We supply take-out robots to injection moulding shops, and we need small pneumatic grippers that lift the sprue out of the open mould and drop it in a chute.
We buy on a yearly contract, in two sizes that our lists call 35 and 30.

1. Quantity: 1,500 of each size a year.
2. Payload: 0.5 kg for size 35 and 0.3 kg for size 30. At 6 bar the grip must hold at least twice that weight, wherever on the pads the sprue sits.
3. Work: sprues 4 to 20 mm thick, up to 120 °C at the surface. The mould still holds the sprue as the jaws close, up to 1 mm off centre, and it must not be dragged sideways.
4. Open jaws: at least 25 mm clear. They reach at least 18 mm past the body.
5. Air: filtered, 2.5 to 8 bar, through one tube per gripper. The jaws must open by themselves when the air is vented.
6. Room, at any jaw position and without the air fitting: 95 mm long, 50 mm wide, 20 mm thick.
7. Mass: at most 55 g for size 35, and 35 g for size 30 with its fittings.
8. Mounting, size 35: M8 x 1 threaded shank, or two M4 screws 14 mm apart. Size 30: M10 x 1 shank, or two M3 cap screws 12 mm apart with sunk heads. Both have an M5 air port in the shank's end.
9. Size 30 comes with a lock nut and a fitting for 6 x 4 mm tube.
10. Each gripper takes our round 4 mm cylinder switch, which must tell open jaws from jaws closed on nothing.
11. Life: two million cycles, with the body at up to 70 °C. Worn grip faces are changed by hand on the robot.
12. Factory cost: about €35 a gripper.

The maker is a small machining shop. It has no honing machine, and the tooling money won't pay for casting dies.

The designer's answer:

**What the sprue asks of the jaws**

Two faces grip the sprue, so with a friction coefficient of 0.5 the holding force equals the force of one jaw. Twice the payload is then 9.8 N per jaw on size 35 and 5.9 N on size 30. The worst place is the pad's tip, where the lever is longest. The strength case is 8 bar.

**Swinging jaws, not sliding ones**

Sliding jaws would keep the pads parallel. To close from 25 mm onto a 4 mm sprue, though, each jaw must slide 10.5 mm. A 16 N grip 26 mm below a 12 mm guide loads the guide's ends with 16 × 26 / 12 = 35 N. That calls for two accurate slides per gripper, which the cost aim doesn't allow.

A jaw on a pin needs one reamed hole. On size 35 the lever is 8.5 mm to the piston and 26 mm to the pad's centre, so 3.5 mm of piston stroke moves the pad by about 10.7 mm. The price is that the pads are parallel only when fully open, and a thin sprue is held by their tips alone.

**Two pistons back to back**

One piston along the body would share its force between both jaws. For the same work it needs twice the stroke, and it also needs a wedge or links. I put one bore across the body instead, with two opposed pistons, and let the air in between them. Each piston pushes a jaw's tail outward with its full force:

- Size 35, 12 mm bore: 0.6 × 113 = 68 N at 6 bar, 90 N at 8 bar.
- Size 30, 8 mm bore: 0.6 × 50 = 30 N at 6 bar, 40 N at 8 bar.

Front and back, the bores leave walls of 1.5 mm in a 15 mm body and 1 mm in a 10 mm body. Net of spring and friction, I estimate 16 N at the pad's centre for size 35 and 12 N for size 30, both at 6 bar.

Nothing links the jaws. Gearing them together would centre the work, but it would also pull an off-centre sprue sideways in the mould, and it would add parts.

**Keeping the seal on whole bore**

The jaw slots cut into the ends of the bore, so the seals must stop short of them. On size 35 the seal ends 5.9 mm from the centre line at full stroke, just short of the slot's lead-in, which begins at 6 mm; the slot's floor lies at 6.4 mm. Size 30 has the longer stroke, 5.6 mm. There the tail has a head that reaches 0.75 mm into the bore. The slot can then stay out at 8.1 mm, and the seal ends at 7.95 mm. The slot's lead-in begins at 7.7 mm, under the seal's back edge but clear of its lips.

The slots' floors are also the stops. Open, the tail lies on one floor; closed, the heel lies on another. On size 35 the pads' tips meet at 22.3° and the stop comes at 24°, so the pads can squeeze. On size 30 they meet at 27.4° and the stop comes at 30°.

**One spring opens both jaws**

A single compression spring lies in a guide drilled through the core, between the two heels. It can't buckle or fall out. Each heel bears on it with a rounded crown, so the coil stays straight.

On size 35 the spring gives 8.8 N with the jaws open, or 8.8 × 5.4 / 8.5 = 5.6 N at each piston. A vented lip seal drags about 1.5 N. On size 30 the figures are 2.5 N against 1 N. At 2.5 bar the pistons push with 28 N and 12.6 N, well above the closed spring's share of about 8 N and 4 N.

**Jaws and pins**

The pivot is loaded most when the jaws close on nothing and the heel lies on its stop, about 8 mm below the pivot. On size 35 at 8 bar, without friction or help from the pads' tips, that is 90 + 90 × 7.8 / 8 = about 180 N. A 2.5 mm dowel in double shear sees 180 / (2 × 4.9) = 18 MPa.

The most loaded section of the tails is size 30's neck, 1.9 by 4.3 mm. It lies 6.4 mm below the piston's axis: 40 × 6.4 / 2.6 mm³ = about 100 MPa, at every cycle. Aluminium 6061 has a fatigue strength of about that value, and the inside corner and the anodising take part of it away, so both jaws are 7075-T6. One jaw serves left and right, turned half round.

**What a shop without a hone can make**

The bodies are 6061-T6, sawn, turned at the shank, milled in four set-ups and hard anodised. Die casting would save cutting, but the dies are not affordable. The bore has one diameter from side to side, so it can be reamed in one pass, and a soft lip seal accepts that surface.

The pistons are turned from acetal, which runs greased on the anodised bore and tail. They have 0.15 mm of play. From 20 to 70 °C size 35's piston outgrows the bore by about 0.05 mm and the anodising takes 0.025 mm, so some 0.07 mm remains.

The pads are silicone, for the hot sprue, and compression moulded. Four headed studs snap each pad into its jaw plate, so it needs no screws or glue. Size 35 has pyramid teeth and two crossed vees; size 30 has flat pads with ribs.

**Air, switch and bought parts**

Air runs from the M5 port down the shank and through a 1 mm inlet, which throttles it so that empty jaws land softly. On size 30 the inlet is set 0.9 mm back, to pass behind the switch slot. A low boss on each piston keeps the inlet open.

Each piston holds a magnet, and a 4.2 mm C-slot across the face takes the switch. Ticks beside the slot record its setting. There is no cable on the gripper unless a switch is fitted.

Dowels, U-cup seals, magnets, lock nut, hose barb and its sealing washer are bought.

**Putting it together**

1. Press the magnets into the pistons, with unlike poles facing, and fit the seals with their lips toward the air.
2. Grease the pistons and push one in from each end, so that no seal crosses the inlet.
3. Snap the pads into the jaws.
4. Slide in the first jaw and press its dowel.
5. Drop in the spring from the other side, compress it with the second jaw, and press the second dowel.
6. On size 30, add the nut, washer and barb.

Pads are meant to be changed on the robot. A seal means pressing out a dowel at the bench.

**Check against the brief**

Release of the model that follows waits for the tests, the quotes and the buyer's answers named below.

- Quantity: the processes suit 1,500 of each size.
- Payload: to be tested. At the tips size 35 should give about 16 × 26 / 36 = 11.6 N, or 2.4 times the weight, and size 30 about 12 × 18.8 / 28.3 = 8.0 N, or 2.7 times. Both rest on the friction assumed.
- Sprue 4 to 20 mm thick, 1 mm off centre: met for reach at the pads' tips. Missed higher up: a sprue lying across the pads' centre is gripped only from about 11 mm thickness on size 35 and 9 mm on size 30. The far jaw must come within 1 mm of the centre line, and the tips of both sizes can pass it. On a round 4 mm sprue lying across size 30's tips, pads 1.8 mm thick would lean 27°, just past the 26.6° friction angle, and the sprue could creep. The pads are therefore 3.8 mm thick: they lean 2 × cos 27° / 28.3 = 0.063 rad or 3.6° less, about 23°, and the opening is 30.9 - 4 = 26.9 mm. Whether they hold a round 4 mm sprue is to be tested, since the friction is assumed. A question for the buyer: can the robot always take sprues thinner than 11 mm at the pads' tips, and thicker ones no higher than the pads' centre? If it can't, jaws that keep their pads nearer parallel have to be worked out; the model doesn't have them. Whether the sprue is dragged sideways is open too: the jaws' forces cancel only once both touch, so the first jaw's push has to be measured on a sprue held 1 mm off centre.
- 120 °C at the pads: met by silicone, which stands about 200 °C.
- Opening: met, 27.5 and 26.9 mm. Reach past the body: met, 26.5 and 21.3 mm.
- Air from 2.5 to 8 bar and opening when vented: met by the forces above; seal drag to be tested.
- Room: met. At the worst point of the swing the lengths are 82.5 and 72.1 mm. The widths are 42.8 and 41 mm, and the thickness stays under 17 mm.
- Mass: met by estimate, 47 and 29 g, to be weighed.
- Mounting, nut and tube fitting: met. Plain M3 heads are 5.5 mm across, but knurled ones can be 5.68 mm, too close to a 5.7 mm counterbore to count on. The counterbores are therefore 6 mm, which leaves 0.3 mm.
- Switch: the slot fits; switching to be tested on both sizes.
- Life: to be tested.
- Pad change by hand: not shown yet. The snap studs need no tool, but the effort is to be tested.
- Cost: not costed; before release, quotes for 1,500 a year have to be set against the €35. The reamed bore, shared jaw, snap-in pads and bought small parts serve it.

**What stays open**

- The work drops if the air fails. It can be hot and weigh 0.5 kg, so the instructions, still to be written, must forbid running the robot without a fence that keeps people out from under its path to the chute. The fence belongs to the robot, not to the gripper, and the buyer has yet to confirm it.
- A side load above the friction of seals and levers shifts the held sprue, since the jaws aren't linked. The buyer has to say how far it may shift.
- On a 4 mm sprue size 30's pads lean about 23°, only some 3° inside the 26.6° friction angle. If the friction is lower than assumed, a round sprue lying across them can creep up toward the body. Should it do so in the test, the pads must be made up to 0.9 mm thicker, which still leaves 26.9 - 1.8 = 25.1 mm open.
- The M8 shank leaves a ring only 0.95 mm wide for the air fitting's washer. It is to be tested for leaks at 8 bar; if it leaks, the fitting's thread must be sealed with thread sealant too.

design.py (build123d, millimetres) builds the pieces and their assembly, and ends with product, the parts list, where each made piece names the folder of its shop programs. Its other words: bodies: what moves as one, the first standing still; joins: how the copies of a body hold; joints: a tree, each at 0 in the pose drawn; stops: copies that meet at the end of a range; followers: pushed along until they touch; springs: their two ends; order: each copy with the way it comes from, and how far; show: about six seconds of the product at work; stands: false if it is held, hung or bolted down; mounted: what a wall, door or bench holds; part_of: the larger machine; carries: the load of its use; yearly: how many are made in a year; spec: the ratings, loads, sizes and flows of such a product; drives: what moves each axis; tools: tool points with their payload.

FILE: design.py
"""Two single-acting angular sprue grippers: size 35 (A_) and size 30 (B_).

Air comes down the shank and enters a cross bore between two opposed pistons. Each piston pushes
a jaw's tail outward, which swings the pads together. When the air is vented, a spring that runs in
a guide between the heels opens the jaws and pushes the pistons home. The jaws are not geared to
each other: they settle on the sprue where the mould holds it.
"""

from math import cos, pi, radians, sin, sqrt, tan

from build123d import *


# ---- Common to both sizes
EDGE = 0.3  # lead-in and edge break
SHANK_L = 13.5
SHANK_PITCH = 1
PORT_D = 5  # M5 air port, ISO 261
PORT_PITCH = 0.8
PORT_L = 7
PORT_CORE_D = 4.2
PORT_CSK_D = 5.1  # kept small: the fitting's washer seals on the face round it
INLET_D = 1  # throttles the air, so that empty jaws land softly
DRILL_POINT = 118
BORE_LEAD = 0.4
BORE_LEAD_ANGLE = 30
RAMP = 0.25  # lead-in where a bore opens in the floor of a jaw slot
GUIDE_RAMP_D = 4
PIN_D = 2.5  # dowel, m6
PIN_CHAMFER = 0.25
PIN_SEAT_D = 2.48  # reamed, 0.02 tight on the dowel
PIN_BEARING_D = 2.6  # reamed; 0.07 of play on the dowel once anodised
PIN_CSK_D = 3
SIDE_PLAY = 0.2  # jaw in its slot
SWITCH_D = 4.2  # C-slot for a round 4 mm cylinder switch
SWITCH_DEPTH = 1.7
SWITCH_MOUTH = 3.2
TICKS = 25
TICK_GROUP = 5
TICK_DEPTH = 0.25
TICK_ANGLE = 60
INSIDE_R = 1.6  # least inside corner of a jaw's outline, save at the spring's seat of size 30
TIP_R = 0.4
PLATE_L = 20
PLATE_T = 3
STUD_D = 4
STUD_NECK_L = 1.5
STUD_HEAD_D = 5
STUD_SEAT_D = 5.2
STUD_LEAD = 0.6
PISTON_PLAY = 0.15  # on the diameter; 0.06 is left in the anodised bore at 80 C
PISTON_HOME = 0.1  # inner face from the centre line
PISTON_BOSS_H = 0.2  # keeps the inlet clear
PISTON_LAND = 0.5
PISTON_EDGE = 0.1
SEAL_SECTION = 1.5  # pneumatic U-cup, as wide as it is high; vented, it drags about 0.04 N a mm of circumference
SEAL_LIP = 0.1  # each lip stands so far into its wall
SEAL_LIP_T = 0.35
SEAL_LIP_L = 0.9
GROOVE_W = 1.7
MAGNET_TIGHT = 0.07  # in its reamed pocket
MAGNET_STEP = 0.1  # the shoulder that it is pressed down to
MAGNET_ROOM = 0.5  # for the reamer
SPRING_PLAY = 0.2  # in its guide
CROWN_R = 0.8  # the heel rocks on the spring's end, so the coil stays straight
CROWN_LEAN = 20  # the heel's relief beside the crown
RATED_BAR = 6
MOST_BAR = 8
PISTON_SPEED = 60  # mm a second, as set by the flow control at the robot's valve
THROUGH = 30  # a cut that runs right out of the piece
A_PAYLOAD = 0.5  # kg
B_PAYLOAD = 0.3
A_GRIP = 22  # newtons at the pad's centre at 8 bar, net of spring and friction; 16 to 17 at 6 bar
B_GRIP = 16  # 12 at 6 bar

# ---- Size 35: body, depths from its top face
A_BODY_W = 25
A_BODY_T = 15
A_BODY_H = 40.5
A_CORNER_R = 5
A_BEVEL = 1.2
A_SHANK_D = 8  # M8 x 1, ISO 261
A_SHANK_CHAMFER = 0.5
A_RUN_OUT = 1.5  # room for the threading tool
A_HOLE_D = 4.3  # clearance for M4, ISO 273 fine
A_HOLE_CSK_D = 4.7
A_HOLE_PITCH = 14
A_HOLE_DOWN = 4
A_SWITCH_DOWN = 8.7
A_TICK_PITCH = 0.9
A_TICK_SHORT = 2
A_TICK_LONG = 3
A_BORE_D = 12
A_BORE_DOWN = 22.5
A_CORE_L = 10
A_AIR_D = 2.5
A_AIR_DOWN = 14
A_RAMP_D = 8
A_PIVOT_X = 8.75
A_PIVOT_DOWN = 31
A_PIN_L = 14
A_SLOT_W = 6
A_TAIL_FLOOR = 11  # open stop, from the centre line
A_TAIL_SLOT_DOWN = 12.6
A_HUB_FLOOR = 6.4

# ---- Size 35: jaw, from its pivot
A_MEET = 22.3  # the pads' tips touch
A_SWING = 24  # the stop lies later, so that the pads can squeeze a thin sprue
A_HUB_R = 2.1
A_TAIL_L = 18
A_TAIL_TIP = 1.1
A_TAIL_SLOPE = 25
A_TAIL_R = 10
A_BACK_X = 7.1
A_SEAT_R = 6.4  # hollow for the piston's nose
A_SEAT_X = -1.65
A_SEAT_Z = 8.2
A_CRANK_DOWN = 7.1
A_CRANK_SLOPE = 42
A_CRANK_R = 6
A_ELBOW_R = 3
A_UNDER_DOWN = 13.3
A_UNDER_SLOPE = 28
A_UNDER_R = 2
A_PLATE_X = 12.25
A_PLATE_DOWN = 16
A_PLATE_W = 16
A_NECK_R = 1
A_STUD_PITCH_Y = 8
A_STUD_PITCH_Z = 10
A_STUD_PROUD = 0.4

# ---- Size 35: pad, piston and spring
A_PAD_T = 3.8
A_VEE_L = 14
A_VEE_L_DEPTH = 1.8
A_VEE_W = 12
A_VEE_W_DEPTH = 1.5
A_TOOTH_PITCH = 1.3
A_TOOTH_ROWS = 15
A_TOOTH_COLUMNS = 12
A_TOOTH_H = 0.45
A_TOOTH_ROOT = 0.2
A_TOOTH_BASE = 1.25
A_TOOTH_TAPER = 37
A_SKIRT_L = 9.7
A_NOSE_D = 7
A_NOSE_R = 4.5
A_BOSS_D = 7.6
A_MAGNET_D = 6
A_MAGNET_H = 6
A_MAGNET_SUNK = 2  # the field in the switch slot falls from 5.6 mT open to 1.9 closed
A_SPRING_D = 5.6
A_SPRING_WIRE = 0.6
A_SPRING_COILS = 14  # active
A_SPRING_FREE = 29  # 8.8 N open and 12.2 N closed, or 5.6 and 7.7 N on each piston
A_SPRING_DOWN = 5.4  # below the pivots

# ---- Size 30: body, depths from its top face
B_BODY_W = 20
B_BODY_T = 10
B_BODY_H = 34.2
B_CORNER_R = 5
B_BEVEL = 0.4
B_SHANK_D = 10  # M10 x 1, ISO 261
B_SHANK_CHAMFER = 0.7
B_RUN_OUT = 1.8
B_HOLE_D = 3.4  # clearance for M3, ISO 273 medium
B_HOLE_CSK_D = 3.9
B_CBORE_D = 6  # head of a cap screw ISO 4762 M3, up to 5.68 if knurled
B_CBORE_L = 3
B_HOLE_PITCH = 12
B_HOLE_DOWN = 3.8
B_FACE_HOLE_D = 6
B_FACE_CSK_D = 6.3
B_FACE_HOLE_DOWN = 23.6
B_SWITCH_DOWN = 9.7
B_TICK_PITCH = 0.75
B_TICK_SHORT = 1.5
B_TICK_LONG = 2.3
B_BORE_D = 8
B_BORE_DOWN = 15.8
B_CORE_L = 17.5
B_AIR_Y = 0.9  # the inlet passes behind the switch slot
B_RAMP_D = 6
B_PIVOT_X = 6.75
B_PIVOT_DOWN = 27
B_SLOT_W = 4.5
B_TAIL_FLOOR = 8.1
B_HUB_FLOOR = 4.5
B_HUB_SLOT_DOWN = 22.9
B_HEEL_FLOOR = 3.3  # closed stop
B_HEEL_SLOT_DOWN = 29.5

# ---- Size 30: jaw, from its pivot
B_MEET = 27.4  # the pads' tips touch
B_SWING = 30  # the stop lies later, as on size 35
B_HUB_R = 2
B_HUB_SLOPE = 45
B_TAIL_L = 12.7
B_TAIL_TIP = 1.1
B_TAIL_SLOPE = 12
B_FACE_X = 0.6  # the tail's head reaches into the unbroken bore, and the piston bears on this face
B_NECK_UP = 8.3  # where the head begins
B_TAIL_R = 10
B_BACK_X = 3.25
B_CRANK_DOWN = 3.9
B_CRANK_SLOPE = 8
B_CRANK_R = 2.5
B_ELBOW_R = 2
B_UNDER_DOWN = 8
B_SEAT_R = 0.8  # corners of the spring's seat
B_HEEL_R = 0.2
B_PLATE_X = 13.75
B_PLATE_DOWN = 8.5
B_PLATE_W = 15.5
B_NECK_R = 0.5
B_STUD_PITCH_Y = 7
B_STUD_PITCH_Z = 9

# ---- Size 30: pad, piston, spring and fittings
B_PAD_L = 19
B_PAD_T = 3.8  # thinner pads lean more, and a round 4 mm sprue could creep
B_PAD_DOWN = 18.8  # its centre, below the pivot
B_RIBS = 21
B_RIB_PITCH = 0.7
B_RIB_L = 10.5
B_RIB_W = 0.6
B_RIB_H = 0.25
B_RIB_TAPER = 35
B_SKIRT_L = 5.9
B_NOSE_D = B_BORE_D - PISTON_PLAY - 2 * EDGE  # the dome takes the whole end
B_NOSE_R = 6.5
B_BOSS_D = 5
B_MAGNET_D = 3
B_MAGNET_H = 3
B_MAGNET_SUNK = 0.5  # the two magnets never strike each other
B_SPRING_D = 4.2
B_SPRING_WIRE = 0.5
B_SPRING_COILS = 15  # active
B_SPRING_FREE = 22  # 6.5 N open and 10.3 N closed, or 2.5 and 4 N on each piston
B_SPRING_L = 14.3
B_SPRING_DOWN = 4.3  # below the pivots
NUT_AF = 14
NUT_FACE_D = 13.4
NUT_H = 4
NUT_UP = 6.6
NUT_TURN = 58
NUT_CHAMFER_ANGLE = 30
WASHER_D = 7.5
WASHER_BORE = 5.1
WASHER_T = 0.6
WASHER_GAP = 0.5  # as the barb squeezes it
BARB_AF = 7
BARB_CORNER_D = 7.8
BARB_HEX_H = 2
BARB_THREAD_L = 6
BARB_BORE = 2.5
BARB_STEM_D = 4  # bore of 6 x 4 tube
BARB_STEM_L = 1.2
BARB_RIDGE_D = 5
BARB_RIDGE_L = 3.4
BARB_RIDGE_R = 0.5
BARB_WAIST_D = 3.7
BARB_TURN = 24

# ---- Where the two hang: the middle of each body's top face
B_AT = (-54, 20, B_PIVOT_DOWN + B_PLATE_DOWN + PLATE_L)
B_TURN = 44
A_AT = (0, 0, 75.5)

# ---- Worked out
A_JAW_T = A_SLOT_W - SIDE_PLAY
B_JAW_T = B_SLOT_W - SIDE_PLAY
A_PAD_DOWN = A_PLATE_DOWN + PLATE_L / 2
A_ARM = A_PIVOT_DOWN - A_BORE_DOWN
B_ARM = B_PIVOT_DOWN - B_BORE_DOWN
A_GUIDE_D = A_SPRING_D + SPRING_PLAY
B_GUIDE_D = B_SPRING_D + SPRING_PLAY
A_GUIDE_DOWN = A_PIVOT_DOWN + A_SPRING_DOWN
B_GUIDE_DOWN = B_PIVOT_DOWN + B_SPRING_DOWN
GROOVE_AT = PISTON_BOSS_H + PISTON_LAND
TICK_HALF = TICK_DEPTH * tan(radians(TICK_ANGLE / 2))
BELOW = (Align.CENTER, Align.CENTER, Align.MAX)
ABOVE = (Align.CENTER, Align.CENTER, Align.MIN)


def swung(x, z, angle):
    """A point of a jaw, from its pivot, after the jaw has closed by an angle."""
    a = radians(angle)
    return x * cos(a) + z * sin(a), z * cos(a) - x * sin(a)


def a_nose(angle):
    """Tip of the size 35 piston from the centre line, with its dome in the tail's hollow."""
    x, z = swung(A_SEAT_X, A_SEAT_Z, angle)
    return A_PIVOT_X + x + sqrt((A_SEAT_R - A_NOSE_R) ** 2 - (A_ARM - z) ** 2) + A_NOSE_R


def b_nose(angle):
    """Tip of the size 30 piston from the centre line, with its dome on the flat tail."""
    a = radians(angle)
    return B_PIVOT_X + (B_FACE_X - B_NOSE_R + B_ARM * sin(a)) / cos(a) + B_NOSE_R


A_PISTON_L = a_nose(0) - PISTON_HOME
B_PISTON_L = b_nose(0) - PISTON_HOME
A_STROKE = a_nose(A_SWING) - a_nose(0)
B_STROKE = b_nose(B_SWING) - b_nose(0)
A_MEET_STROKE = a_nose(A_MEET) - a_nose(0)
B_MEET_STROKE = b_nose(B_MEET) - b_nose(0)

# Centre of each heel's crown, from the pivot; on size 35 the heel lies flat on the slot's floor when closed
A_CROWN_X = (A_HUB_FLOOR - A_PIVOT_X + CROWN_R + A_SPRING_DOWN * sin(radians(A_SWING))) / cos(radians(A_SWING))
B_CROWN_X = B_SPRING_L / 2 - B_PIVOT_X + CROWN_R
A_SPRING_L = 2 * (A_PIVOT_X + A_CROWN_X - CROWN_R)


def ramp_at(floor, down, bore_d, ramp_d, way):
    """Floor and depth from the top of a ramp's centre, at a bore's lower (way 1) or upper (way -1) edge."""
    return floor, down + way * ((bore_d - ramp_d) / 2 + RAMP)


A_SEAL_RAMPS = [ramp_at(floor, A_BORE_DOWN, A_BORE_D, A_RAMP_D, way) for floor, way in ((A_HUB_FLOOR, 1), (A_TAIL_FLOOR, -1))]
B_SEAL_RAMPS = [ramp_at(B_TAIL_FLOOR, B_BORE_DOWN, B_BORE_D, B_RAMP_D, 1)]
A_GUIDE_RAMPS = [ramp_at(A_HUB_FLOOR, A_GUIDE_DOWN, A_GUIDE_D, GUIDE_RAMP_D, way) for way in (1, -1)]
B_GUIDE_RAMPS = [ramp_at(B_HEEL_FLOOR, B_GUIDE_DOWN, B_GUIDE_D, GUIDE_RAMP_D, way) for way in (1, -1)]


# ---- Sketches and cutters that several pieces use
def body_outline(width, height, radius):
    """A body seen from the front, with its lower corners rounded."""
    with BuildSketch() as outline:
        Rectangle(width, height, align=(Align.CENTER, Align.MAX))
        fillet(outline.vertices().group_by(Axis.Y)[0], radius)
    return outline.sketch


def shank(diameter, lead):
    """The threaded shank, standing on the body's top face."""
    with BuildPart() as stud:
        Cylinder(diameter / 2, SHANK_L, align=ABOVE)
        chamfer(stud.edges().sort_by(Axis.Z)[-1], lead)
    return stud.part


def cylinder_bore(diameter, width, down):
    """The cross bore: one diameter from side to side, with a lead-in at each mouth."""
    r, end = diameter / 2, width / 2
    half = [(end, 0), (end, r + BORE_LEAD * tan(radians(BORE_LEAD_ANGLE))), (end - BORE_LEAD, r)]
    with BuildPart() as bore:
        with BuildSketch(Plane.XY.offset(-down)):
            Polygon(*half, *[(-x, y) for x, y in reversed(half)], align=None)
        revolve(axis=Axis((0, 0, -down), (1, 0, 0)))
    return bore.part


def ramps(places, diameter, angle):
    """Cones that ease the edge where a bore opens in the floor of the right jaw slot."""
    with BuildPart() as cone:
        Cone(0, diameter / 2, diameter / 2 / tan(radians(angle)), align=BELOW)
    return [Pos(floor, 0, -down) * Rot(0, 90, 0) * cone.part for floor, down in places]


def switch_slot(width, thickness, down):
    """The C-slot across the front face."""
    with BuildPart() as slot:
        with BuildSketch(Plane.YZ):
            with Locations((SWITCH_DEPTH - thickness / 2, -down)):
                Circle(SWITCH_D / 2)
                Rectangle(SWITCH_D, SWITCH_MOUTH, align=(Align.MAX, Align.CENTER))
        extrude(amount=width, both=True)
    return slot.part


def tick_list(pitch, short, long):
    """Place and length of each tick of the scale; every fifth from the middle is long."""
    return [(n * pitch, short if n % TICK_GROUP else long) for n in range(-(TICKS // 2), TICKS // 2 + 1)]


def tick(length):
    """One engraved vee, from the edge of the switch slot downward."""
    with BuildPart() as mark:
        with BuildSketch(Plane.XY.offset(EDGE)):
            Polygon((-TICK_HALF, 0), (TICK_HALF, 0), (0, TICK_DEPTH), align=None)
        extrude(amount=-length - EDGE)
        with Locations(Plane.XZ * Pos(0, -length)):
            Cone(0, TICK_HALF, TICK_DEPTH, align=BELOW)
    return mark.part


def side_slot(floor, width, top, bottom):
    """A round-ended slot in the right narrow side, from its floor outward."""
    with BuildPart() as slot:
        with BuildSketch(Plane.YZ.offset(floor)):
            SlotCenterPoint((0, -(top + bottom) / 2), (0, -top), width)
        extrude(amount=THROUGH)
    return slot.part


def slot_lead(side, width, top):
    """The lead-in along the edges of the jaw slot, in the right narrow side."""
    with BuildPart() as lead:
        with BuildSketch(Plane.YZ.offset(side)):
            SlotCenterPoint((0, -top - THROUGH), (0, -top), width + 2 * EDGE)
        extrude(amount=-EDGE, taper=45)
    return lead.part


def face_plane(y):
    """The front (y < 0) or back face of a piece, looking outward, with Z upward in it."""
    return Plane((0, y, 0), x_dir=(-1 if y > 0 else 1, 0, 0), z_dir=(0, y, 0))


def jaw_side(plate_down, plate_w, jaw_t, neck_r):
    """A jaw seen from outside: the narrow arm on the wide plate."""
    with BuildSketch() as side:
        with Locations((0, -plate_down)):
            Rectangle(plate_w, PLATE_L, align=(Align.CENTER, Align.MAX))
            chamfer(side.vertices(), EDGE)
            Rectangle(jaw_t, plate_down + THROUGH, align=(Align.CENTER, Align.MIN))
        fillet(side.vertices().sort_by_distance((0, -plate_down, 0))[:2], neck_r)
    return side.sketch


def outline_of(corners):
    """A closed outline through corners (x, z, radius)."""
    with BuildSketch() as outline:
        Polygon(*[corner[:2] for corner in corners], align=None)
        for x, z, radius in corners:
            if radius:
                fillet(outline.vertices().sort_by_distance((x, z, 0))[0], radius)
    return outline.sketch


def crown(x, down, lean):
    """The corner that rounds off to a crown about (x, -down), between the relief above it and a face that leans out below it."""
    half, tilt = radians(lean + CROWN_LEAN) / 2, radians(lean - CROWN_LEAN) / 2
    return x - CROWN_R * cos(tilt) / cos(half), -down - CROWN_R * sin(tilt) / cos(half)


def relief(x, z):
    """The relief that rises from a crown's corner ends where it comes nearest the pivot."""
    a = radians(CROWN_LEAN)
    run = -x * sin(a) - z * cos(a)
    return x + run * sin(a), z + run * cos(a)


# ---- Bodies
def make_body_35():
    with BuildPart() as body:
        extrude(Plane.XZ * body_outline(A_BODY_W, A_BODY_H, A_CORNER_R), A_BODY_T / 2, both=True)
        chamfer(body.edges().group_by(Axis.Z)[-1], EDGE)
        with BuildSketch() as plan:
            Rectangle(A_BODY_W, A_BODY_T)
            chamfer(plan.vertices(), A_BEVEL)
        extrude(amount=-A_BODY_H, mode=Mode.INTERSECT)
        add(shank(A_SHANK_D, A_SHANK_CHAMFER))

        # Air port, passage and cylinder
        with Locations((0, 0, SHANK_L)):
            CounterSinkHole(PORT_D / 2, PORT_CSK_D / 2, PORT_L, 90)
            Hole(PORT_CORE_D / 2, A_CORE_L)
            Hole(A_AIR_D / 2, SHANK_L + A_AIR_DOWN)
            Hole(INLET_D / 2, SHANK_L + A_BORE_DOWN)
        for z, diameter in ((SHANK_L - A_CORE_L, PORT_CORE_D), (-A_AIR_DOWN, A_AIR_D)):
            with Locations((0, 0, z)):
                Cone(0, diameter / 2, diameter / 2 / tan(radians(DRILL_POINT / 2)), align=BELOW, mode=Mode.SUBTRACT)
        add(cylinder_bore(A_BORE_D, A_BODY_W, A_BORE_DOWN), mode=Mode.SUBTRACT)

        # Jaw slots up both sides, and the spring's guide through the core between them
        with Locations((0, 0, -A_GUIDE_DOWN)):
            Cylinder(A_GUIDE_D / 2, A_BODY_W, rotation=(0, 90, 0), mode=Mode.SUBTRACT)
        with PolarLocations(0, 2):
            add(side_slot(A_HUB_FLOOR, A_SLOT_W, A_BORE_DOWN, A_BODY_H), mode=Mode.SUBTRACT)
            add(side_slot(A_TAIL_FLOOR, A_SLOT_W, A_TAIL_SLOT_DOWN, A_BORE_DOWN), mode=Mode.SUBTRACT)
            add(slot_lead(A_BODY_W / 2, A_SLOT_W, A_TAIL_SLOT_DOWN), mode=Mode.SUBTRACT)
            add(ramps(A_SEAL_RAMPS, A_RAMP_D, BORE_LEAD_ANGLE) + ramps(A_GUIDE_RAMPS, GUIDE_RAMP_D, 45), mode=Mode.SUBTRACT)

        # Mounting holes and pin seats, countersunk on both faces
        with Locations(face_plane(-A_BODY_T / 2), face_plane(A_BODY_T / 2)):
            with Locations((-A_HOLE_PITCH / 2, -A_HOLE_DOWN), (A_HOLE_PITCH / 2, -A_HOLE_DOWN)):
                CounterSinkHole(A_HOLE_D / 2, A_HOLE_CSK_D / 2, A_BODY_T, 90)
            with Locations((-A_PIVOT_X, -A_PIVOT_DOWN), (A_PIVOT_X, -A_PIVOT_DOWN)):
                CounterSinkHole(PIN_SEAT_D / 2, PIN_CSK_D / 2, A_BODY_T, 90)

        # Switch slot and its scale
        add(switch_slot(A_BODY_W, A_BODY_T, A_SWITCH_DOWN), mode=Mode.SUBTRACT)
        with Locations((0, -A_BODY_T / 2, -A_SWITCH_DOWN - SWITCH_MOUTH / 2)):
            add([Pos(x) * tick(length) for x, length in tick_list(A_TICK_PITCH, A_TICK_SHORT, A_TICK_LONG)], mode=Mode.SUBTRACT)
    return body.part


def make_body_30():
    with BuildPart() as body:
        extrude(Plane.XZ * body_outline(B_BODY_W, B_BODY_H, B_CORNER_R), B_BODY_T / 2, both=True)
        rims = body.faces().filter_by(Axis.Y).edges()
        chamfer(rims - rims.group_by(Axis.Z)[-1], B_BEVEL)
        chamfer(body.edges().filter_by(Axis.Y).group_by(Axis.Z)[-1], EDGE)
        add(shank(B_SHANK_D, B_SHANK_CHAMFER))

        # Air port, passage and cylinder
        with Locations((0, 0, SHANK_L)):
            CounterSinkHole(PORT_D / 2, PORT_CSK_D / 2, PORT_L, 90)
            Hole(PORT_CORE_D / 2, B_CORE_L)
        with Locations((0, B_AIR_Y, 0)):
            Cylinder(INLET_D / 2, B_BORE_DOWN, align=BELOW, mode=Mode.SUBTRACT)
        add(cylinder_bore(B_BORE_D, B_BODY_W, B_BORE_DOWN), mode=Mode.SUBTRACT)

        # Jaw slots up both sides, and the spring's guide through the core between them
        with Locations((0, 0, -B_GUIDE_DOWN)):
            Cylinder(B_GUIDE_D / 2, B_BODY_W, rotation=(0, 90, 0), mode=Mode.SUBTRACT)
        with PolarLocations(0, 2):
            add(side_slot(B_HEEL_FLOOR, B_SLOT_W, B_HEEL_SLOT_DOWN, B_BODY_H), mode=Mode.SUBTRACT)
            add(side_slot(B_HUB_FLOOR, B_SLOT_W, B_HUB_SLOT_DOWN, B_BODY_H), mode=Mode.SUBTRACT)
            add(side_slot(B_TAIL_FLOOR, B_SLOT_W, B_BORE_DOWN, B_PIVOT_DOWN), mode=Mode.SUBTRACT)
            add(slot_lead(B_BODY_W / 2, B_SLOT_W, B_BORE_DOWN), mode=Mode.SUBTRACT)
            add(ramps(B_SEAL_RAMPS, B_RAMP_D, BORE_LEAD_ANGLE) + ramps(B_GUIDE_RAMPS, GUIDE_RAMP_D, 45), mode=Mode.SUBTRACT)

        # Counterbored mounting holes, face hole and pin seats
        holes = [(side * B_HOLE_PITCH / 2, -B_HOLE_DOWN) for side in (-1, 1)]
        with Locations(face_plane(-B_BODY_T / 2)):
            with Locations(*holes):
                CounterBoreHole(B_HOLE_D / 2, B_CBORE_D / 2, B_CBORE_L, B_BODY_T)
        with Locations(face_plane(B_CBORE_L - B_BODY_T / 2), face_plane(B_BODY_T / 2)):
            with Locations(*holes):
                CounterSinkHole(B_HOLE_D / 2, B_HOLE_CSK_D / 2, B_BODY_T, 90)
        with Locations(face_plane(-B_BODY_T / 2), face_plane(B_BODY_T / 2)):
            with Locations((0, -B_FACE_HOLE_DOWN)):
                CounterSinkHole(B_FACE_HOLE_D / 2, B_FACE_CSK_D / 2, B_BODY_T, 90)  # through to the back
            with Locations((-B_PIVOT_X, -B_PIVOT_DOWN), (B_PIVOT_X, -B_PIVOT_DOWN)):
                CounterSinkHole(PIN_SEAT_D / 2, PIN_CSK_D / 2, B_BODY_T, 90)

        # Switch slot and its scale
        add(switch_slot(B_BODY_W, B_BODY_T, B_SWITCH_DOWN), mode=Mode.SUBTRACT)
        with Locations((0, -B_BODY_T / 2, -B_SWITCH_DOWN - SWITCH_MOUTH / 2)):
            add([Pos(x) * tick(length) for x, length in tick_list(B_TICK_PITCH, B_TICK_SHORT, B_TICK_LONG)], mode=Mode.SUBTRACT)
    return body.part


# ---- Jaws: the right-hand one about its pivot; turned half round it is the left-hand one
def jaw_outline_35():
    tail, inner, bottom = A_TAIL_FLOOR - A_PIVOT_X, A_PLATE_X - PLATE_T, -A_PLATE_DOWN - PLATE_L
    x, z = crown(A_CROWN_X, A_SPRING_DOWN, A_SWING)
    lean, under = tan(radians(A_SWING)), tan(radians(A_UNDER_SLOPE))
    heel = (z + A_UNDER_DOWN - (inner - x) * under) / (1 - lean * under)
    corners = [
        (tail, A_TAIL_L, TIP_R),
        (tail, A_SEAT_Z, 0),
        (0, A_SEAT_Z, 0),
        (0, 0, 0),
        (*relief(x, z), 0),
        (x, z, CROWN_R),  # the spring bears here
        (x + heel * lean, z - heel, TIP_R),  # the heel lies on the slot's floor when closed
        (inner, -A_UNDER_DOWN, A_UNDER_R),
        (inner, bottom, 0),
        (A_PLATE_X, bottom, 0),
        (A_PLATE_X, -A_CRANK_DOWN - (A_PLATE_X - A_BACK_X) * tan(radians(A_CRANK_SLOPE)), A_ELBOW_R),
        (A_BACK_X, -A_CRANK_DOWN, A_CRANK_R),
        (A_BACK_X, A_TAIL_L - (A_BACK_X - tail - A_TAIL_TIP) / tan(radians(A_TAIL_SLOPE)), A_TAIL_R),
        (tail + A_TAIL_TIP, A_TAIL_L, TIP_R),
    ]
    with BuildSketch() as outline:
        add(outline_of(corners))
        with Locations((A_SEAT_X, A_SEAT_Z)):
            Circle(A_SEAT_R, mode=Mode.SUBTRACT)
        Circle(A_HUB_R)
        fillet(outline.vertices().sort_by_distance((0, 0, 0))[:2], INSIDE_R)
    return outline.sketch


def jaw_outline_30():
    tail, inner, bottom = B_TAIL_FLOOR - B_PIVOT_X, B_PLATE_X - PLATE_T, -B_PLATE_DOWN - PLATE_L
    swing, slope = radians(B_SWING), radians(B_HUB_SLOPE)
    x, z = crown(B_CROWN_X, B_SPRING_DOWN, B_SWING + CROWN_LEAN)

    # As it stands when closed, the heel's lip passes under the spring and lies on the slot's floor
    shut_x, shut_z = swung(x, z, B_SWING)
    floor, lip = B_HEEL_FLOOR - B_PIVOT_X, -B_SPRING_DOWN - B_SPRING_D / 2 - SPRING_PLAY
    corners = [
        (B_FACE_X, B_TAIL_L, TIP_R),
        (B_FACE_X, B_NECK_UP + tail - B_FACE_X, TIP_R),
        (tail, B_NECK_UP, INSIDE_R),
        (tail, B_HUB_R / cos(slope) + tail * tan(slope), INSIDE_R),
        (-B_HUB_R * sin(slope), B_HUB_R * cos(slope), 0),
        (*relief(x, z), 0),
        (x, z, CROWN_R),  # the spring bears here
        (*swung(shut_x + (shut_z - lip) * tan(radians(CROWN_LEAN)), lip, -B_SWING), B_SEAT_R),
        (*swung(floor, lip, -B_SWING), B_HEEL_R),
        (floor / cos(swing) + B_UNDER_DOWN * tan(swing), -B_UNDER_DOWN, B_HEEL_R),
        (inner, -B_UNDER_DOWN, INSIDE_R),
        (inner, bottom, 0),
        (B_PLATE_X, bottom, 0),
        (B_PLATE_X, -B_CRANK_DOWN - (B_PLATE_X - B_BACK_X) * tan(radians(B_CRANK_SLOPE)), B_ELBOW_R),
        (B_BACK_X, -B_CRANK_DOWN, B_CRANK_R),
        (B_BACK_X, B_TAIL_L - (B_BACK_X - B_FACE_X - B_TAIL_TIP) / tan(radians(B_TAIL_SLOPE)), B_TAIL_R),
        (B_FACE_X + B_TAIL_TIP, B_TAIL_L, TIP_R),
    ]
    with BuildSketch() as outline:
        add(outline_of(corners))
        Circle(B_HUB_R)
        fillet(outline.vertices().sort_by_distance((B_HUB_R, -B_HUB_R, 0))[0], B_SEAT_R)
    return outline.sketch


def make_jaw_35():
    with BuildPart() as jaw:
        extrude(Plane.XZ * jaw_outline_35(), A_PLATE_W / 2, both=True)
        extrude(Plane.YZ * jaw_side(A_PLATE_DOWN, A_PLATE_W, A_JAW_T, A_NECK_R), THROUGH, both=True, mode=Mode.INTERSECT)
        with Locations(face_plane(-A_JAW_T / 2), face_plane(A_JAW_T / 2)):
            CounterSinkHole(PIN_BEARING_D / 2, PIN_CSK_D / 2, A_JAW_T, 90)
        with Locations(Plane.YZ.offset(A_PLATE_X) * Pos(0, -A_PAD_DOWN)):
            with GridLocations(A_STUD_PITCH_Y, A_STUD_PITCH_Z, 2, 2):
                CounterBoreHole(STUD_D / 2, STUD_SEAT_D / 2, PLATE_T - STUD_NECK_L, PLATE_T)
        with Locations(-Plane.YZ.offset(A_PLATE_X - PLATE_T) * Pos(0, A_PAD_DOWN)):
            with GridLocations(A_STUD_PITCH_Y, A_STUD_PITCH_Z, 2, 2):
                CounterSinkHole(STUD_D / 2, STUD_D / 2 + EDGE, PLATE_T, 90)
    return jaw.part


def make_jaw_30():
    with BuildPart() as jaw:
        extrude(Plane.XZ * jaw_outline_30(), B_PLATE_W / 2, both=True)
        extrude(Plane.YZ * jaw_side(B_PLATE_DOWN, B_PLATE_W, B_JAW_T, B_NECK_R), THROUGH, both=True, mode=Mode.INTERSECT)
        with Locations(face_plane(-B_JAW_T / 2), face_plane(B_JAW_T / 2)):
            CounterSinkHole(PIN_BEARING_D / 2, PIN_CSK_D / 2, B_JAW_T, 90)
        with Locations(Plane.YZ.offset(B_PLATE_X) * Pos(0, -B_PAD_DOWN)):
            with GridLocations(B_STUD_PITCH_Y, B_STUD_PITCH_Z, 2, 2):
                CounterBoreHole(STUD_D / 2, STUD_SEAT_D / 2, PLATE_T - STUD_NECK_L, PLATE_T)
        with Locations(-Plane.YZ.offset(B_PLATE_X - PLATE_T) * Pos(0, B_PAD_DOWN)):
            with GridLocations(B_STUD_PITCH_Y, B_STUD_PITCH_Z, 2, 2):
                CounterSinkHole(STUD_D / 2, STUD_D / 2 + EDGE, PLATE_T, 90)
    return jaw.part


# ---- Pads: the back lies on z = 0, the grip face looks up, the length runs along X
def stud(length):
    """A headed stud that snaps through the jaw plate; its tip is the lead-in."""
    with BuildPart() as peg:
        Cylinder(STUD_D / 2, STUD_NECK_L, align=BELOW)
        with Locations((0, 0, -STUD_NECK_L)):
            Cylinder(STUD_HEAD_D / 2, length - STUD_NECK_L, align=BELOW)
        fillet(peg.edges().sort_by(Axis.Z)[0], STUD_LEAD)
    return peg.part


def pad_height_35(x, y):
    """Thickness of the size 35 pad under its teeth, where the two vees cross."""
    return A_PAD_T - max(0, A_VEE_L_DEPTH * (1 - abs(x) / (A_VEE_L / 2)), A_VEE_W_DEPTH * (1 - abs(y) / (A_VEE_W / 2)))


def make_pad_35():
    with BuildPart() as tooth:
        with BuildSketch(Plane.XY.offset(-A_TOOTH_ROOT)):
            Rectangle(A_TOOTH_BASE, A_TOOTH_BASE)
        extrude(amount=A_TOOTH_ROOT + A_TOOTH_H, taper=A_TOOTH_TAPER)
    grid = [place.position for place in GridLocations(A_TOOTH_PITCH, A_TOOTH_PITCH, A_TOOTH_ROWS, A_TOOTH_COLUMNS).locations]
    with BuildPart() as pad:
        Box(PLATE_L, A_PLATE_W, A_PAD_T, align=ABOVE)
        for plane, width, depth in ((Plane.XZ, A_VEE_L, A_VEE_L_DEPTH), (Plane.YZ, A_VEE_W, A_VEE_W_DEPTH)):
            with BuildSketch(plane):
                Polygon((-width / 2, A_PAD_T), (0, A_PAD_T - depth), (width / 2, A_PAD_T), align=None)
            extrude(amount=PLATE_L, both=True, mode=Mode.SUBTRACT)
        with Locations(*[(p.X, p.Y, pad_height_35(p.X, p.Y)) for p in grid]):
            add(tooth.part)
        with GridLocations(A_STUD_PITCH_Z, A_STUD_PITCH_Y, 2, 2):
            add(stud(PLATE_T + A_STUD_PROUD))
    return pad.part


def make_pad_30():
    with BuildPart() as rib:
        with BuildSketch(Plane.XY.offset(B_PAD_T)):
            Rectangle(B_RIB_W, B_RIB_L)
        extrude(amount=B_RIB_H, taper=B_RIB_TAPER)
    with BuildPart() as pad:
        Box(B_PAD_L, B_PLATE_W, B_PAD_T, align=ABOVE)
        fillet(pad.edges().group_by(Axis.Z)[-1] + pad.edges().filter_by(Axis.Z), TIP_R)
        with GridLocations(B_RIB_PITCH, 0, B_RIBS, 1):
            add(rib.part)
        with GridLocations(B_STUD_PITCH_Z, B_STUD_PITCH_Y, 2, 2):
            add(stud(PLATE_T))
    return pad.part


# ---- Pistons, of acetal, which runs greased on the anodised bore and tail: the inner face lies on z = 0, the nose points up
def piston(bore_d, length, skirt_l, nose_d, nose_r, boss_d, magnet_d, magnet_end):
    with BuildPart() as part:
        with Locations((0, 0, PISTON_BOSS_H)):
            Cylinder((bore_d - PISTON_PLAY) / 2, skirt_l - PISTON_BOSS_H, align=ABOVE)
        chamfer(part.edges().sort_by(Axis.Z)[0], PISTON_EDGE)
        chamfer(part.edges().sort_by(Axis.Z)[-1], EDGE)
        Cylinder(boss_d / 2, PISTON_BOSS_H, align=ABOVE)

        # Domed nose
        rim = length - nose_r + sqrt(nose_r**2 - (nose_d / 2) ** 2)
        with BuildSketch(Plane.XZ):
            with BuildLine():
                Polyline((0, length), (0, skirt_l), (nose_d / 2, skirt_l), (nose_d / 2, rim))
                RadiusArc((nose_d / 2, rim), (0, length), -nose_r)
            make_face()
        revolve(axis=Axis.Z)

        # Seal groove and magnet pocket
        with BuildSketch(Plane.XY.offset(GROOVE_AT)):
            Circle(bore_d / 2)
            Circle(bore_d / 2 - SEAL_SECTION, mode=Mode.SUBTRACT)
        extrude(amount=GROOVE_W, mode=Mode.SUBTRACT)
        r = (magnet_d - MAGNET_TIGHT) / 2
        with Locations(-Plane.XY):
            CounterSinkHole(r, r + EDGE, magnet_end, 90)
            Hole(magnet_d / 2 - MAGNET_STEP, magnet_end + MAGNET_ROOM)
    return part.part


def make_piston_35():
    return piston(A_BORE_D, A_PISTON_L, A_SKIRT_L, A_NOSE_D, A_NOSE_R, A_BOSS_D, A_MAGNET_D, A_MAGNET_SUNK + A_MAGNET_H)


def make_piston_30():
    return piston(B_BORE_D, B_PISTON_L, B_SKIRT_L, B_NOSE_D, B_NOSE_R, B_BOSS_D, B_MAGNET_D, B_MAGNET_SUNK + B_MAGNET_H)


# ---- Opening springs, of music wire with closed and ground ends
def spring(diameter, wire, length):
    with BuildPart() as coil:
        Cylinder(diameter / 2, length, align=ABOVE)
        Hole(diameter / 2 - wire)
    return coil.part


def make_spring_35():
    return spring(A_SPRING_D, A_SPRING_WIRE, A_SPRING_L)


def make_spring_30():
    return spring(B_SPRING_D, B_SPRING_WIRE, B_SPRING_L)


# ---- Bought parts
def make_pin(length):
    with BuildPart() as pin:
        Cylinder(PIN_D / 2, length, align=ABOVE)
        chamfer(pin.edges().filter_by(GeomType.CIRCLE), PIN_CHAMFER)
    return pin.part


def make_seal(bore_d):
    """A U-cup with its lips free: they end on z = 0, toward the air."""
    inner, outer = bore_d / 2 - SEAL_SECTION, bore_d / 2
    with BuildPart() as seal:
        with BuildSketch(Plane.XZ):
            Polygon(
                (inner, SEAL_SECTION), (inner, SEAL_LIP_L), (inner - SEAL_LIP, 0), (inner - SEAL_LIP + SEAL_LIP_T, 0), ((inner + outer) / 2, SEAL_LIP_L),
                (outer + SEAL_LIP - SEAL_LIP_T, 0), (outer + SEAL_LIP, 0), (outer - PISTON_PLAY / 2, SEAL_LIP_L), (outer - PISTON_PLAY / 2, SEAL_SECTION),
                align=None,
            )
        revolve(axis=Axis.Z)
    return seal.part


def make_magnet(diameter, height):
    with BuildPart() as magnet:
        Cylinder(diameter / 2, height, align=ABOVE)
        chamfer(magnet.edges().filter_by(GeomType.CIRCLE), EDGE / 2)
    return magnet.part


def make_lock_nut():
    with BuildPart() as nut:
        with BuildSketch():
            RegularPolygon(NUT_AF / 2, 6, major_radius=False)
            Circle(B_SHANK_D / 2, mode=Mode.SUBTRACT)
        extrude(amount=NUT_H)
        r, run = NUT_FACE_D / 2, NUT_H / 2 / tan(radians(NUT_CHAMFER_ANGLE))
        with BuildSketch(Plane.XZ):
            Polygon((0, 0), (r, 0), (r + run, NUT_H / 2), (r, NUT_H), (0, NUT_H), align=None)
        revolve(axis=Axis.Z, mode=Mode.INTERSECT)
    return nut.part


def make_sealing_washer():
    with BuildPart() as washer:
        Cylinder(WASHER_D / 2, WASHER_T, align=ABOVE)
        Hole(WASHER_BORE / 2)
    return washer.part


def make_hose_barb():
    with BuildPart() as barb:
        with BuildSketch():
            RegularPolygon(BARB_AF / 2, 6, major_radius=False)
            Circle(BARB_CORNER_D / 2, mode=Mode.INTERSECT)
        extrude(amount=BARB_HEX_H)
        Cylinder(PORT_D / 2, BARB_THREAD_L, align=BELOW)
        chamfer(barb.edges().sort_by(Axis.Z)[0], EDGE)
        with Locations((0, 0, BARB_HEX_H)):
            Cylinder(BARB_STEM_D / 2, BARB_STEM_L, align=ABOVE)
        for n, tip_d in enumerate((BARB_WAIST_D, BARB_STEM_D)):
            with Locations((0, 0, BARB_HEX_H + BARB_STEM_L + n * BARB_RIDGE_L)):
                Cone(BARB_STEM_D / 2, BARB_RIDGE_D / 2, EDGE, align=ABOVE)
                with Locations((0, 0, EDGE)):
                    Cone(BARB_RIDGE_D / 2, tip_d / 2, BARB_RIDGE_L - EDGE, align=ABOVE)
        fillet(barb.edges().filter_by(GeomType.CIRCLE).group_by(Axis.Z)[-4], BARB_RIDGE_R)  # the lower ridge is rounded
        Hole(BARB_BORE / 2)
    return barb.part

# ---- Places
A_PLACE = Location(A_AT)
B_PLACE = Location(B_AT, (0, 0, B_TURN))
A_SIDES = [A_PLACE, A_PLACE * Rot(0, 0, 180)]  # right, left
B_SIDES = [B_PLACE, B_PLACE * Rot(0, 0, 180)]
OUTWARD = Rot(0, 90, 0)
INWARD = Rot(0, -90, 0)
ACROSS = Rot(90, 0, 0)
A_PIVOT = Pos(A_PIVOT_X, 0, -A_PIVOT_DOWN)
B_PIVOT = Pos(B_PIVOT_X, 0, -B_PIVOT_DOWN)
A_PAD = A_PIVOT * Pos(A_PLATE_X - PLATE_T, 0, -A_PAD_DOWN) * INWARD
B_PAD = B_PIVOT * Pos(B_PLATE_X - PLATE_T, 0, -B_PAD_DOWN) * INWARD
A_PISTON = Pos(PISTON_HOME, 0, -A_BORE_DOWN) * OUTWARD
B_PISTON = Pos(PISTON_HOME, 0, -B_BORE_DOWN) * OUTWARD
SEAL = Pos(0, 0, GROOVE_AT + (GROOVE_W - SEAL_SECTION) / 2)
A_SPRING_END = Pos(A_SPRING_L / 2, 0, -A_GUIDE_DOWN)
B_SPRING_END = Pos(B_SPRING_L / 2, 0, -B_GUIDE_DOWN)

if __name__ == "__main__":
    jaw_35, pad_35, piston_35 = make_jaw_35(), make_pad_35(), make_piston_35()
    jaw_30, pad_30, piston_30 = make_jaw_30(), make_pad_30(), make_piston_30()
    assembly = Compound(children=[
        A_PLACE * make_body_35(),  # Body 35-1
        *[side * A_PIVOT * jaw_35 for side in A_SIDES],  # Jaw 35
        *[side * A_PAD * pad_35 for side in A_SIDES],  # Pad 35
        *[side * A_PIVOT * Pos(0, A_PIN_L / 2) * ACROSS * make_pin(A_PIN_L) for side in A_SIDES],  # Pin 35
        *[side * A_PISTON * piston_35 for side in A_SIDES],  # Piston 35
        *[side * A_PISTON * SEAL * make_seal(A_BORE_D) for side in A_SIDES],  # Seal 35
        *[side * A_PISTON * Pos(0, 0, A_MAGNET_SUNK) * make_magnet(A_MAGNET_D, A_MAGNET_H) for side in A_SIDES],  # Magnet 35
        A_PLACE * A_SPRING_END * INWARD * make_spring_35(),  # Spring 35-1
        B_PLACE * make_body_30(),  # Body 30-1
        *[side * B_PIVOT * jaw_30 for side in B_SIDES],  # Jaw 30
        *[side * B_PAD * pad_30 for side in B_SIDES],  # Pad 30
        *[side * B_PIVOT * Pos(0, B_BODY_T / 2) * ACROSS * make_pin(B_BODY_T) for side in B_SIDES],  # Pin 30
        *[side * B_PISTON * piston_30 for side in B_SIDES],  # Piston 30
        *[side * B_PISTON * SEAL * make_seal(B_BORE_D) for side in B_SIDES],  # Seal 30
        *[side * B_PISTON * Pos(0, 0, B_MAGNET_SUNK) * make_magnet(B_MAGNET_D, B_MAGNET_H) for side in B_SIDES],  # Magnet 30
        B_PLACE * B_SPRING_END * INWARD * make_spring_30(),  # Spring 30-1
        B_PLACE * Pos(0, 0, NUT_UP) * Rot(0, 0, NUT_TURN) * make_lock_nut(),  # Lock nut-1
        B_PLACE * Pos(0, 0, SHANK_L + (WASHER_GAP - WASHER_T) / 2) * make_sealing_washer(),  # Sealing washer-1
        B_PLACE * Pos(0, 0, SHANK_L + WASHER_GAP) * Rot(0, 0, BARB_TURN) * make_hose_barb(),  # Hose barb-1
    ])


def point(place):
    return list(place.position)


def way(place, x, y, z):
    return list((place * Pos(x, y, z)).position - place.position)


def thrust(bore_d, bar):
    """Newtons on one piston."""
    return round(bar / 10 * pi * bore_d**2 / 4)


def lip_seal(bore_d, grams):
    size = f"{bore_d - 2 * SEAL_SECTION:g} x {bore_d} x {SEAL_SECTION}"
    return {"bought": f"pneumatic piston lip seal, U-cup {size}", "material": "rubber NBR", "finish": "black rubber", "grams": grams}


# ---- Mechanism and order of assembly, alike in both sizes: air drives the piston, and the spring keeps the jaw's tail on it
bodies = {"frame": ["Body 35-1", "Body 30-1"]}
joins, joints, stops, followers, springs, drives, order = ([] for _ in range(7))
for size, sides, pivot, home, spring_end, bore_d, stroke, swing in (
    (35, A_SIDES, A_PIVOT, A_PISTON, A_SPRING_END, A_BORE_D, A_STROKE, A_SWING),
    (30, B_SIDES, B_PIVOT, B_PISTON, B_SPRING_END, B_BORE_D, B_STROKE, B_SWING),
):
    body, coil = f"Body {size}-1", f"Spring {size}-1"
    piston_steps, jaw_steps = [], []
    for n, (hand, side) in enumerate(zip(("right", "left"), sides), 1):
        jaw, pad, pin, ram, seal, magnet = (f"{name} {size}-{n}" for name in ("Jaw", "Pad", "Pin", "Piston", "Seal", "Magnet"))
        lever, slider = f"{hand} jaw {size}", f"{hand} piston {size}"
        outward, inward = way(side, 1, 0, 0), way(side, -1, 0, 0)
        bodies[slider] = [ram, seal, magnet]
        bodies[lever] = [jaw, pad]
        # The magnets have unlike poles facing: they hold a switch in the slot on until the jaws close empty, and help draw the pistons home
        joins += [[pin, body, "press"], [pad, jaw, "snap"], [magnet, ram, "press"]]
        joints += [
            {"name": slider, "type": "slide", "on": "frame", "moves": slider, "at": point(side * home), "axis": outward, "range": [0, stroke]},
            {"name": lever, "type": "hinge", "on": "frame", "moves": lever, "at": point(side * pivot), "axis": way(side, 0, 1, 0), "range": [0, swing]},
        ]
        stops += [{"joint": lever, "at": end, "between": [jaw, body]} for end in (0, swing)]
        followers.append({"joint": lever, "between": [jaw, ram], "toward": -1})
        drives.append({"joint": slider, "by": [body, ram], "rated": thrust(bore_d, RATED_BAR), "peak": thrust(bore_d, MOST_BAR), "speed": PISTON_SPEED})
        piston_steps += [  # seal, skirt and nose greased, and each from its own end, so that no seal crosses the inlet
            {"group": slider, "steps": [{"put": [ram]}, {"put": [magnet], "from": inward, "travel": 10}, {"put": [seal], "from": inward, "travel": 6}]},
            {"put": [f"@{slider}"], "from": outward, "travel": 16},
        ]
        jaw_steps.append([
            {"group": lever, "steps": [{"put": [jaw]}, {"put": [pad], "from": inward, "travel": 6}]},
            {"put": [f"@{lever}"], "from": outward, "travel": 16},
            {"put": [pin], "from": way(sides[0], 0, -1, 0), "travel": 18},
        ])
    springs.append({"copy": coil, "from": [f"right jaw {size}", point(sides[0] * spring_end)], "to": [f"left jaw {size}", point(sides[1] * spring_end)]})
    order += [{"put": [body], "from": [0, 0, 1], "travel": 10}, *piston_steps, *jaw_steps[0], {"put": [coil], "from": way(sides[0], -1, 0, 0), "travel": 22}, *jaw_steps[1]]
order += [{"put": [copy], "from": [0, 0, 1], "travel": 12} for copy in ("Lock nut-1", "Sealing washer-1", "Hose barb-1")]


def closing(size, travel):
    return {f"{hand} piston {size}": travel for hand in ("right", "left")}


# Supply: filtered air at 2.5 to 8 bar through the M5 port of each shank. The valve, its 24 V and the stop circuit
# belong to the robot; the grippers carry no cable, board or sensor, and let go when the air fails.
product = {
    "name": "Mini pneumatic sprue grippers, sizes 35 and 30",
    "yearly": 1500,
    "pieces": {
        "Body 35": {"folder": "body_35", "material": "aluminium 6061-T6", "finish": "#37342f anodised aluminium"},
        "Jaw 35": {"folder": "jaw_35", "material": "aluminium 7075-T6", "finish": "#625c55 anodised aluminium"},
        "Pad 35": {"folder": "pad_35", "material": "silicone", "finish": "#0a14a0 rubber"},
        "Piston 35": {"folder": "piston_35", "material": "acetal (POM)", "finish": "black plastic"},
        "Spring 35": {"folder": "spring_35", "material": "spring steel", "finish": "blackened steel"},  # music wire, EN 10270-1 DH
        "Pin 35": {"bought": f"ISO2338 {PIN_D}x{A_PIN_L}"},
        "Seal 35": lip_seal(A_BORE_D, 0.07),
        "Magnet 35": {"bought": f"MAGNET {A_MAGNET_D}x{A_MAGNET_H}"},
        "Body 30": {"folder": "body_30", "material": "aluminium 6061-T6", "finish": "#9a8a84 anodised aluminium"},
        "Jaw 30": {"folder": "jaw_30", "material": "aluminium 7075-T6", "finish": "#9a8e86 anodised aluminium"},
        "Pad 30": {"folder": "pad_30", "material": "silicone", "finish": "#0a14a0 rubber"},
        "Piston 30": {"folder": "piston_30", "material": "acetal (POM)", "finish": "black plastic"},
        "Spring 30": {"folder": "spring_30", "material": "spring steel", "finish": "blackened steel"},  # music wire, EN 10270-1 DH
        "Pin 30": {"bought": f"ISO2338 {PIN_D}x{B_BODY_T}"},
        "Seal 30": lip_seal(B_BORE_D, 0.04),
        "Magnet 30": {"bought": f"MAGNET {B_MAGNET_D}x{B_MAGNET_H}"},
        "Lock nut": {
            "bought": "thin hexagon lock nut M10x1, 14 across flats", "material": "steel", "finish": "nickel", "grams": 2.7,
            "threads": [{"male": False, "d": B_SHANK_D, "pitch": SHANK_PITCH, "from": [0, 0, 0], "to": [0, 0, NUT_H]}],
        },
        # The washer has a steel core between its rubber faces, so the barb is tightened on solid metal
        "Sealing washer": {"bought": "rubber-faced sealing washer M5", "material": "rubber NBR", "finish": "#8a4a40 rubber", "grams": 0.1},
        "Hose barb": {
            "bought": "straight hose barb M5 for 6 x 4 tube", "material": "brass", "finish": "nickel", "grams": 1.9,
            "threads": [{"male": True, "d": PORT_D, "pitch": PORT_PITCH, "from": [0, 0, 0], "to": [0, 0, -BARB_THREAD_L]}],
        },
    },
    "bodies": bodies,
    "joins": joins,
    "joints": joints,
    "stops": stops,
    "followers": followers,
    "springs": springs,
    "drives": drives,
    "tools": [
        {"on": "Pad 35-1", "at": point(A_PLACE * A_PAD * Pos(0, 0, pad_height_35(0, 0))), "payload_kg": A_PAYLOAD},
        {"on": "Pad 30-1", "at": point(B_PLACE * B_PAD * Pos(0, 0, B_PAD_T)), "payload_kg": B_PAYLOAD},
    ],
    "order": order,
    "show": [
        {"move": closing(35, A_MEET_STROKE), "seconds": 1},
        {"move": closing(30, B_MEET_STROKE), "seconds": 1},
        {"move": closing(35, 0) | closing(30, 0), "seconds": 1.5},
        {"move": closing(35, A_MEET_STROKE) | closing(30, B_MEET_STROKE), "seconds": 1},
        {"move": closing(35, 0) | closing(30, 0), "seconds": 1.5},
    ],
    "carries": [{"on": ["Pad 35-1", "Pad 35-2"], "newtons": 10 * A_PAYLOAD}, {"on": ["Pad 30-1", "Pad 30-2"], "newtons": 10 * B_PAYLOAD}],
    "spec": {
        "grams": 47 + 29,
        "mates": [["Body 35-1", "M8x1"], ["Body 35-1", "M5"], ["Body 30-1", "M10x1"], ["Body 30-1", "M5"]],
        "loads": [{"in": f"Body {size}-1", "bar": MOST_BAR} for size in (35, 30)]
        + [{"joint": "right piston 35", "newtons": thrust(A_BORE_D, MOST_BAR)}, {"joint": "right piston 30", "newtons": thrust(B_BORE_D, MOST_BAR)}],
        "work": [
            {"drive": "right piston 35", "by": "fluid", "out": "right jaw 35", "travel": A_SWING, "newtons": A_GRIP * A_PAD_DOWN, "rated": thrust(A_BORE_D, MOST_BAR)},
            {"drive": "right piston 30", "by": "fluid", "out": "right jaw 30", "travel": B_SWING, "newtons": B_GRIP * B_PAD_DOWN, "rated": thrust(B_BORE_D, MOST_BAR)},
        ],
        "flows": [
            {"of": "air", "bar": MOST_BAR, "in": point(A_PLACE * Pos(0, 0, SHANK_L - 1)), "out": point(A_PLACE * Pos(0, 0, -A_BORE_DOWN - (A_BOSS_D + A_BORE_D) / 4))},
            {"of": "air", "bar": MOST_BAR, "in": point(B_PLACE * Pos(0, 0, SHANK_L + BARB_HEX_H)), "out": point(B_PLACE * Pos(0, 0, -B_BORE_DOWN - (B_BOSS_D + B_BORE_D) / 4))},
        ],
    },
    "stands": False,
    "mounted": ["Body 35-1", "Body 30-1"],
    "part_of": "take-out robot",
}
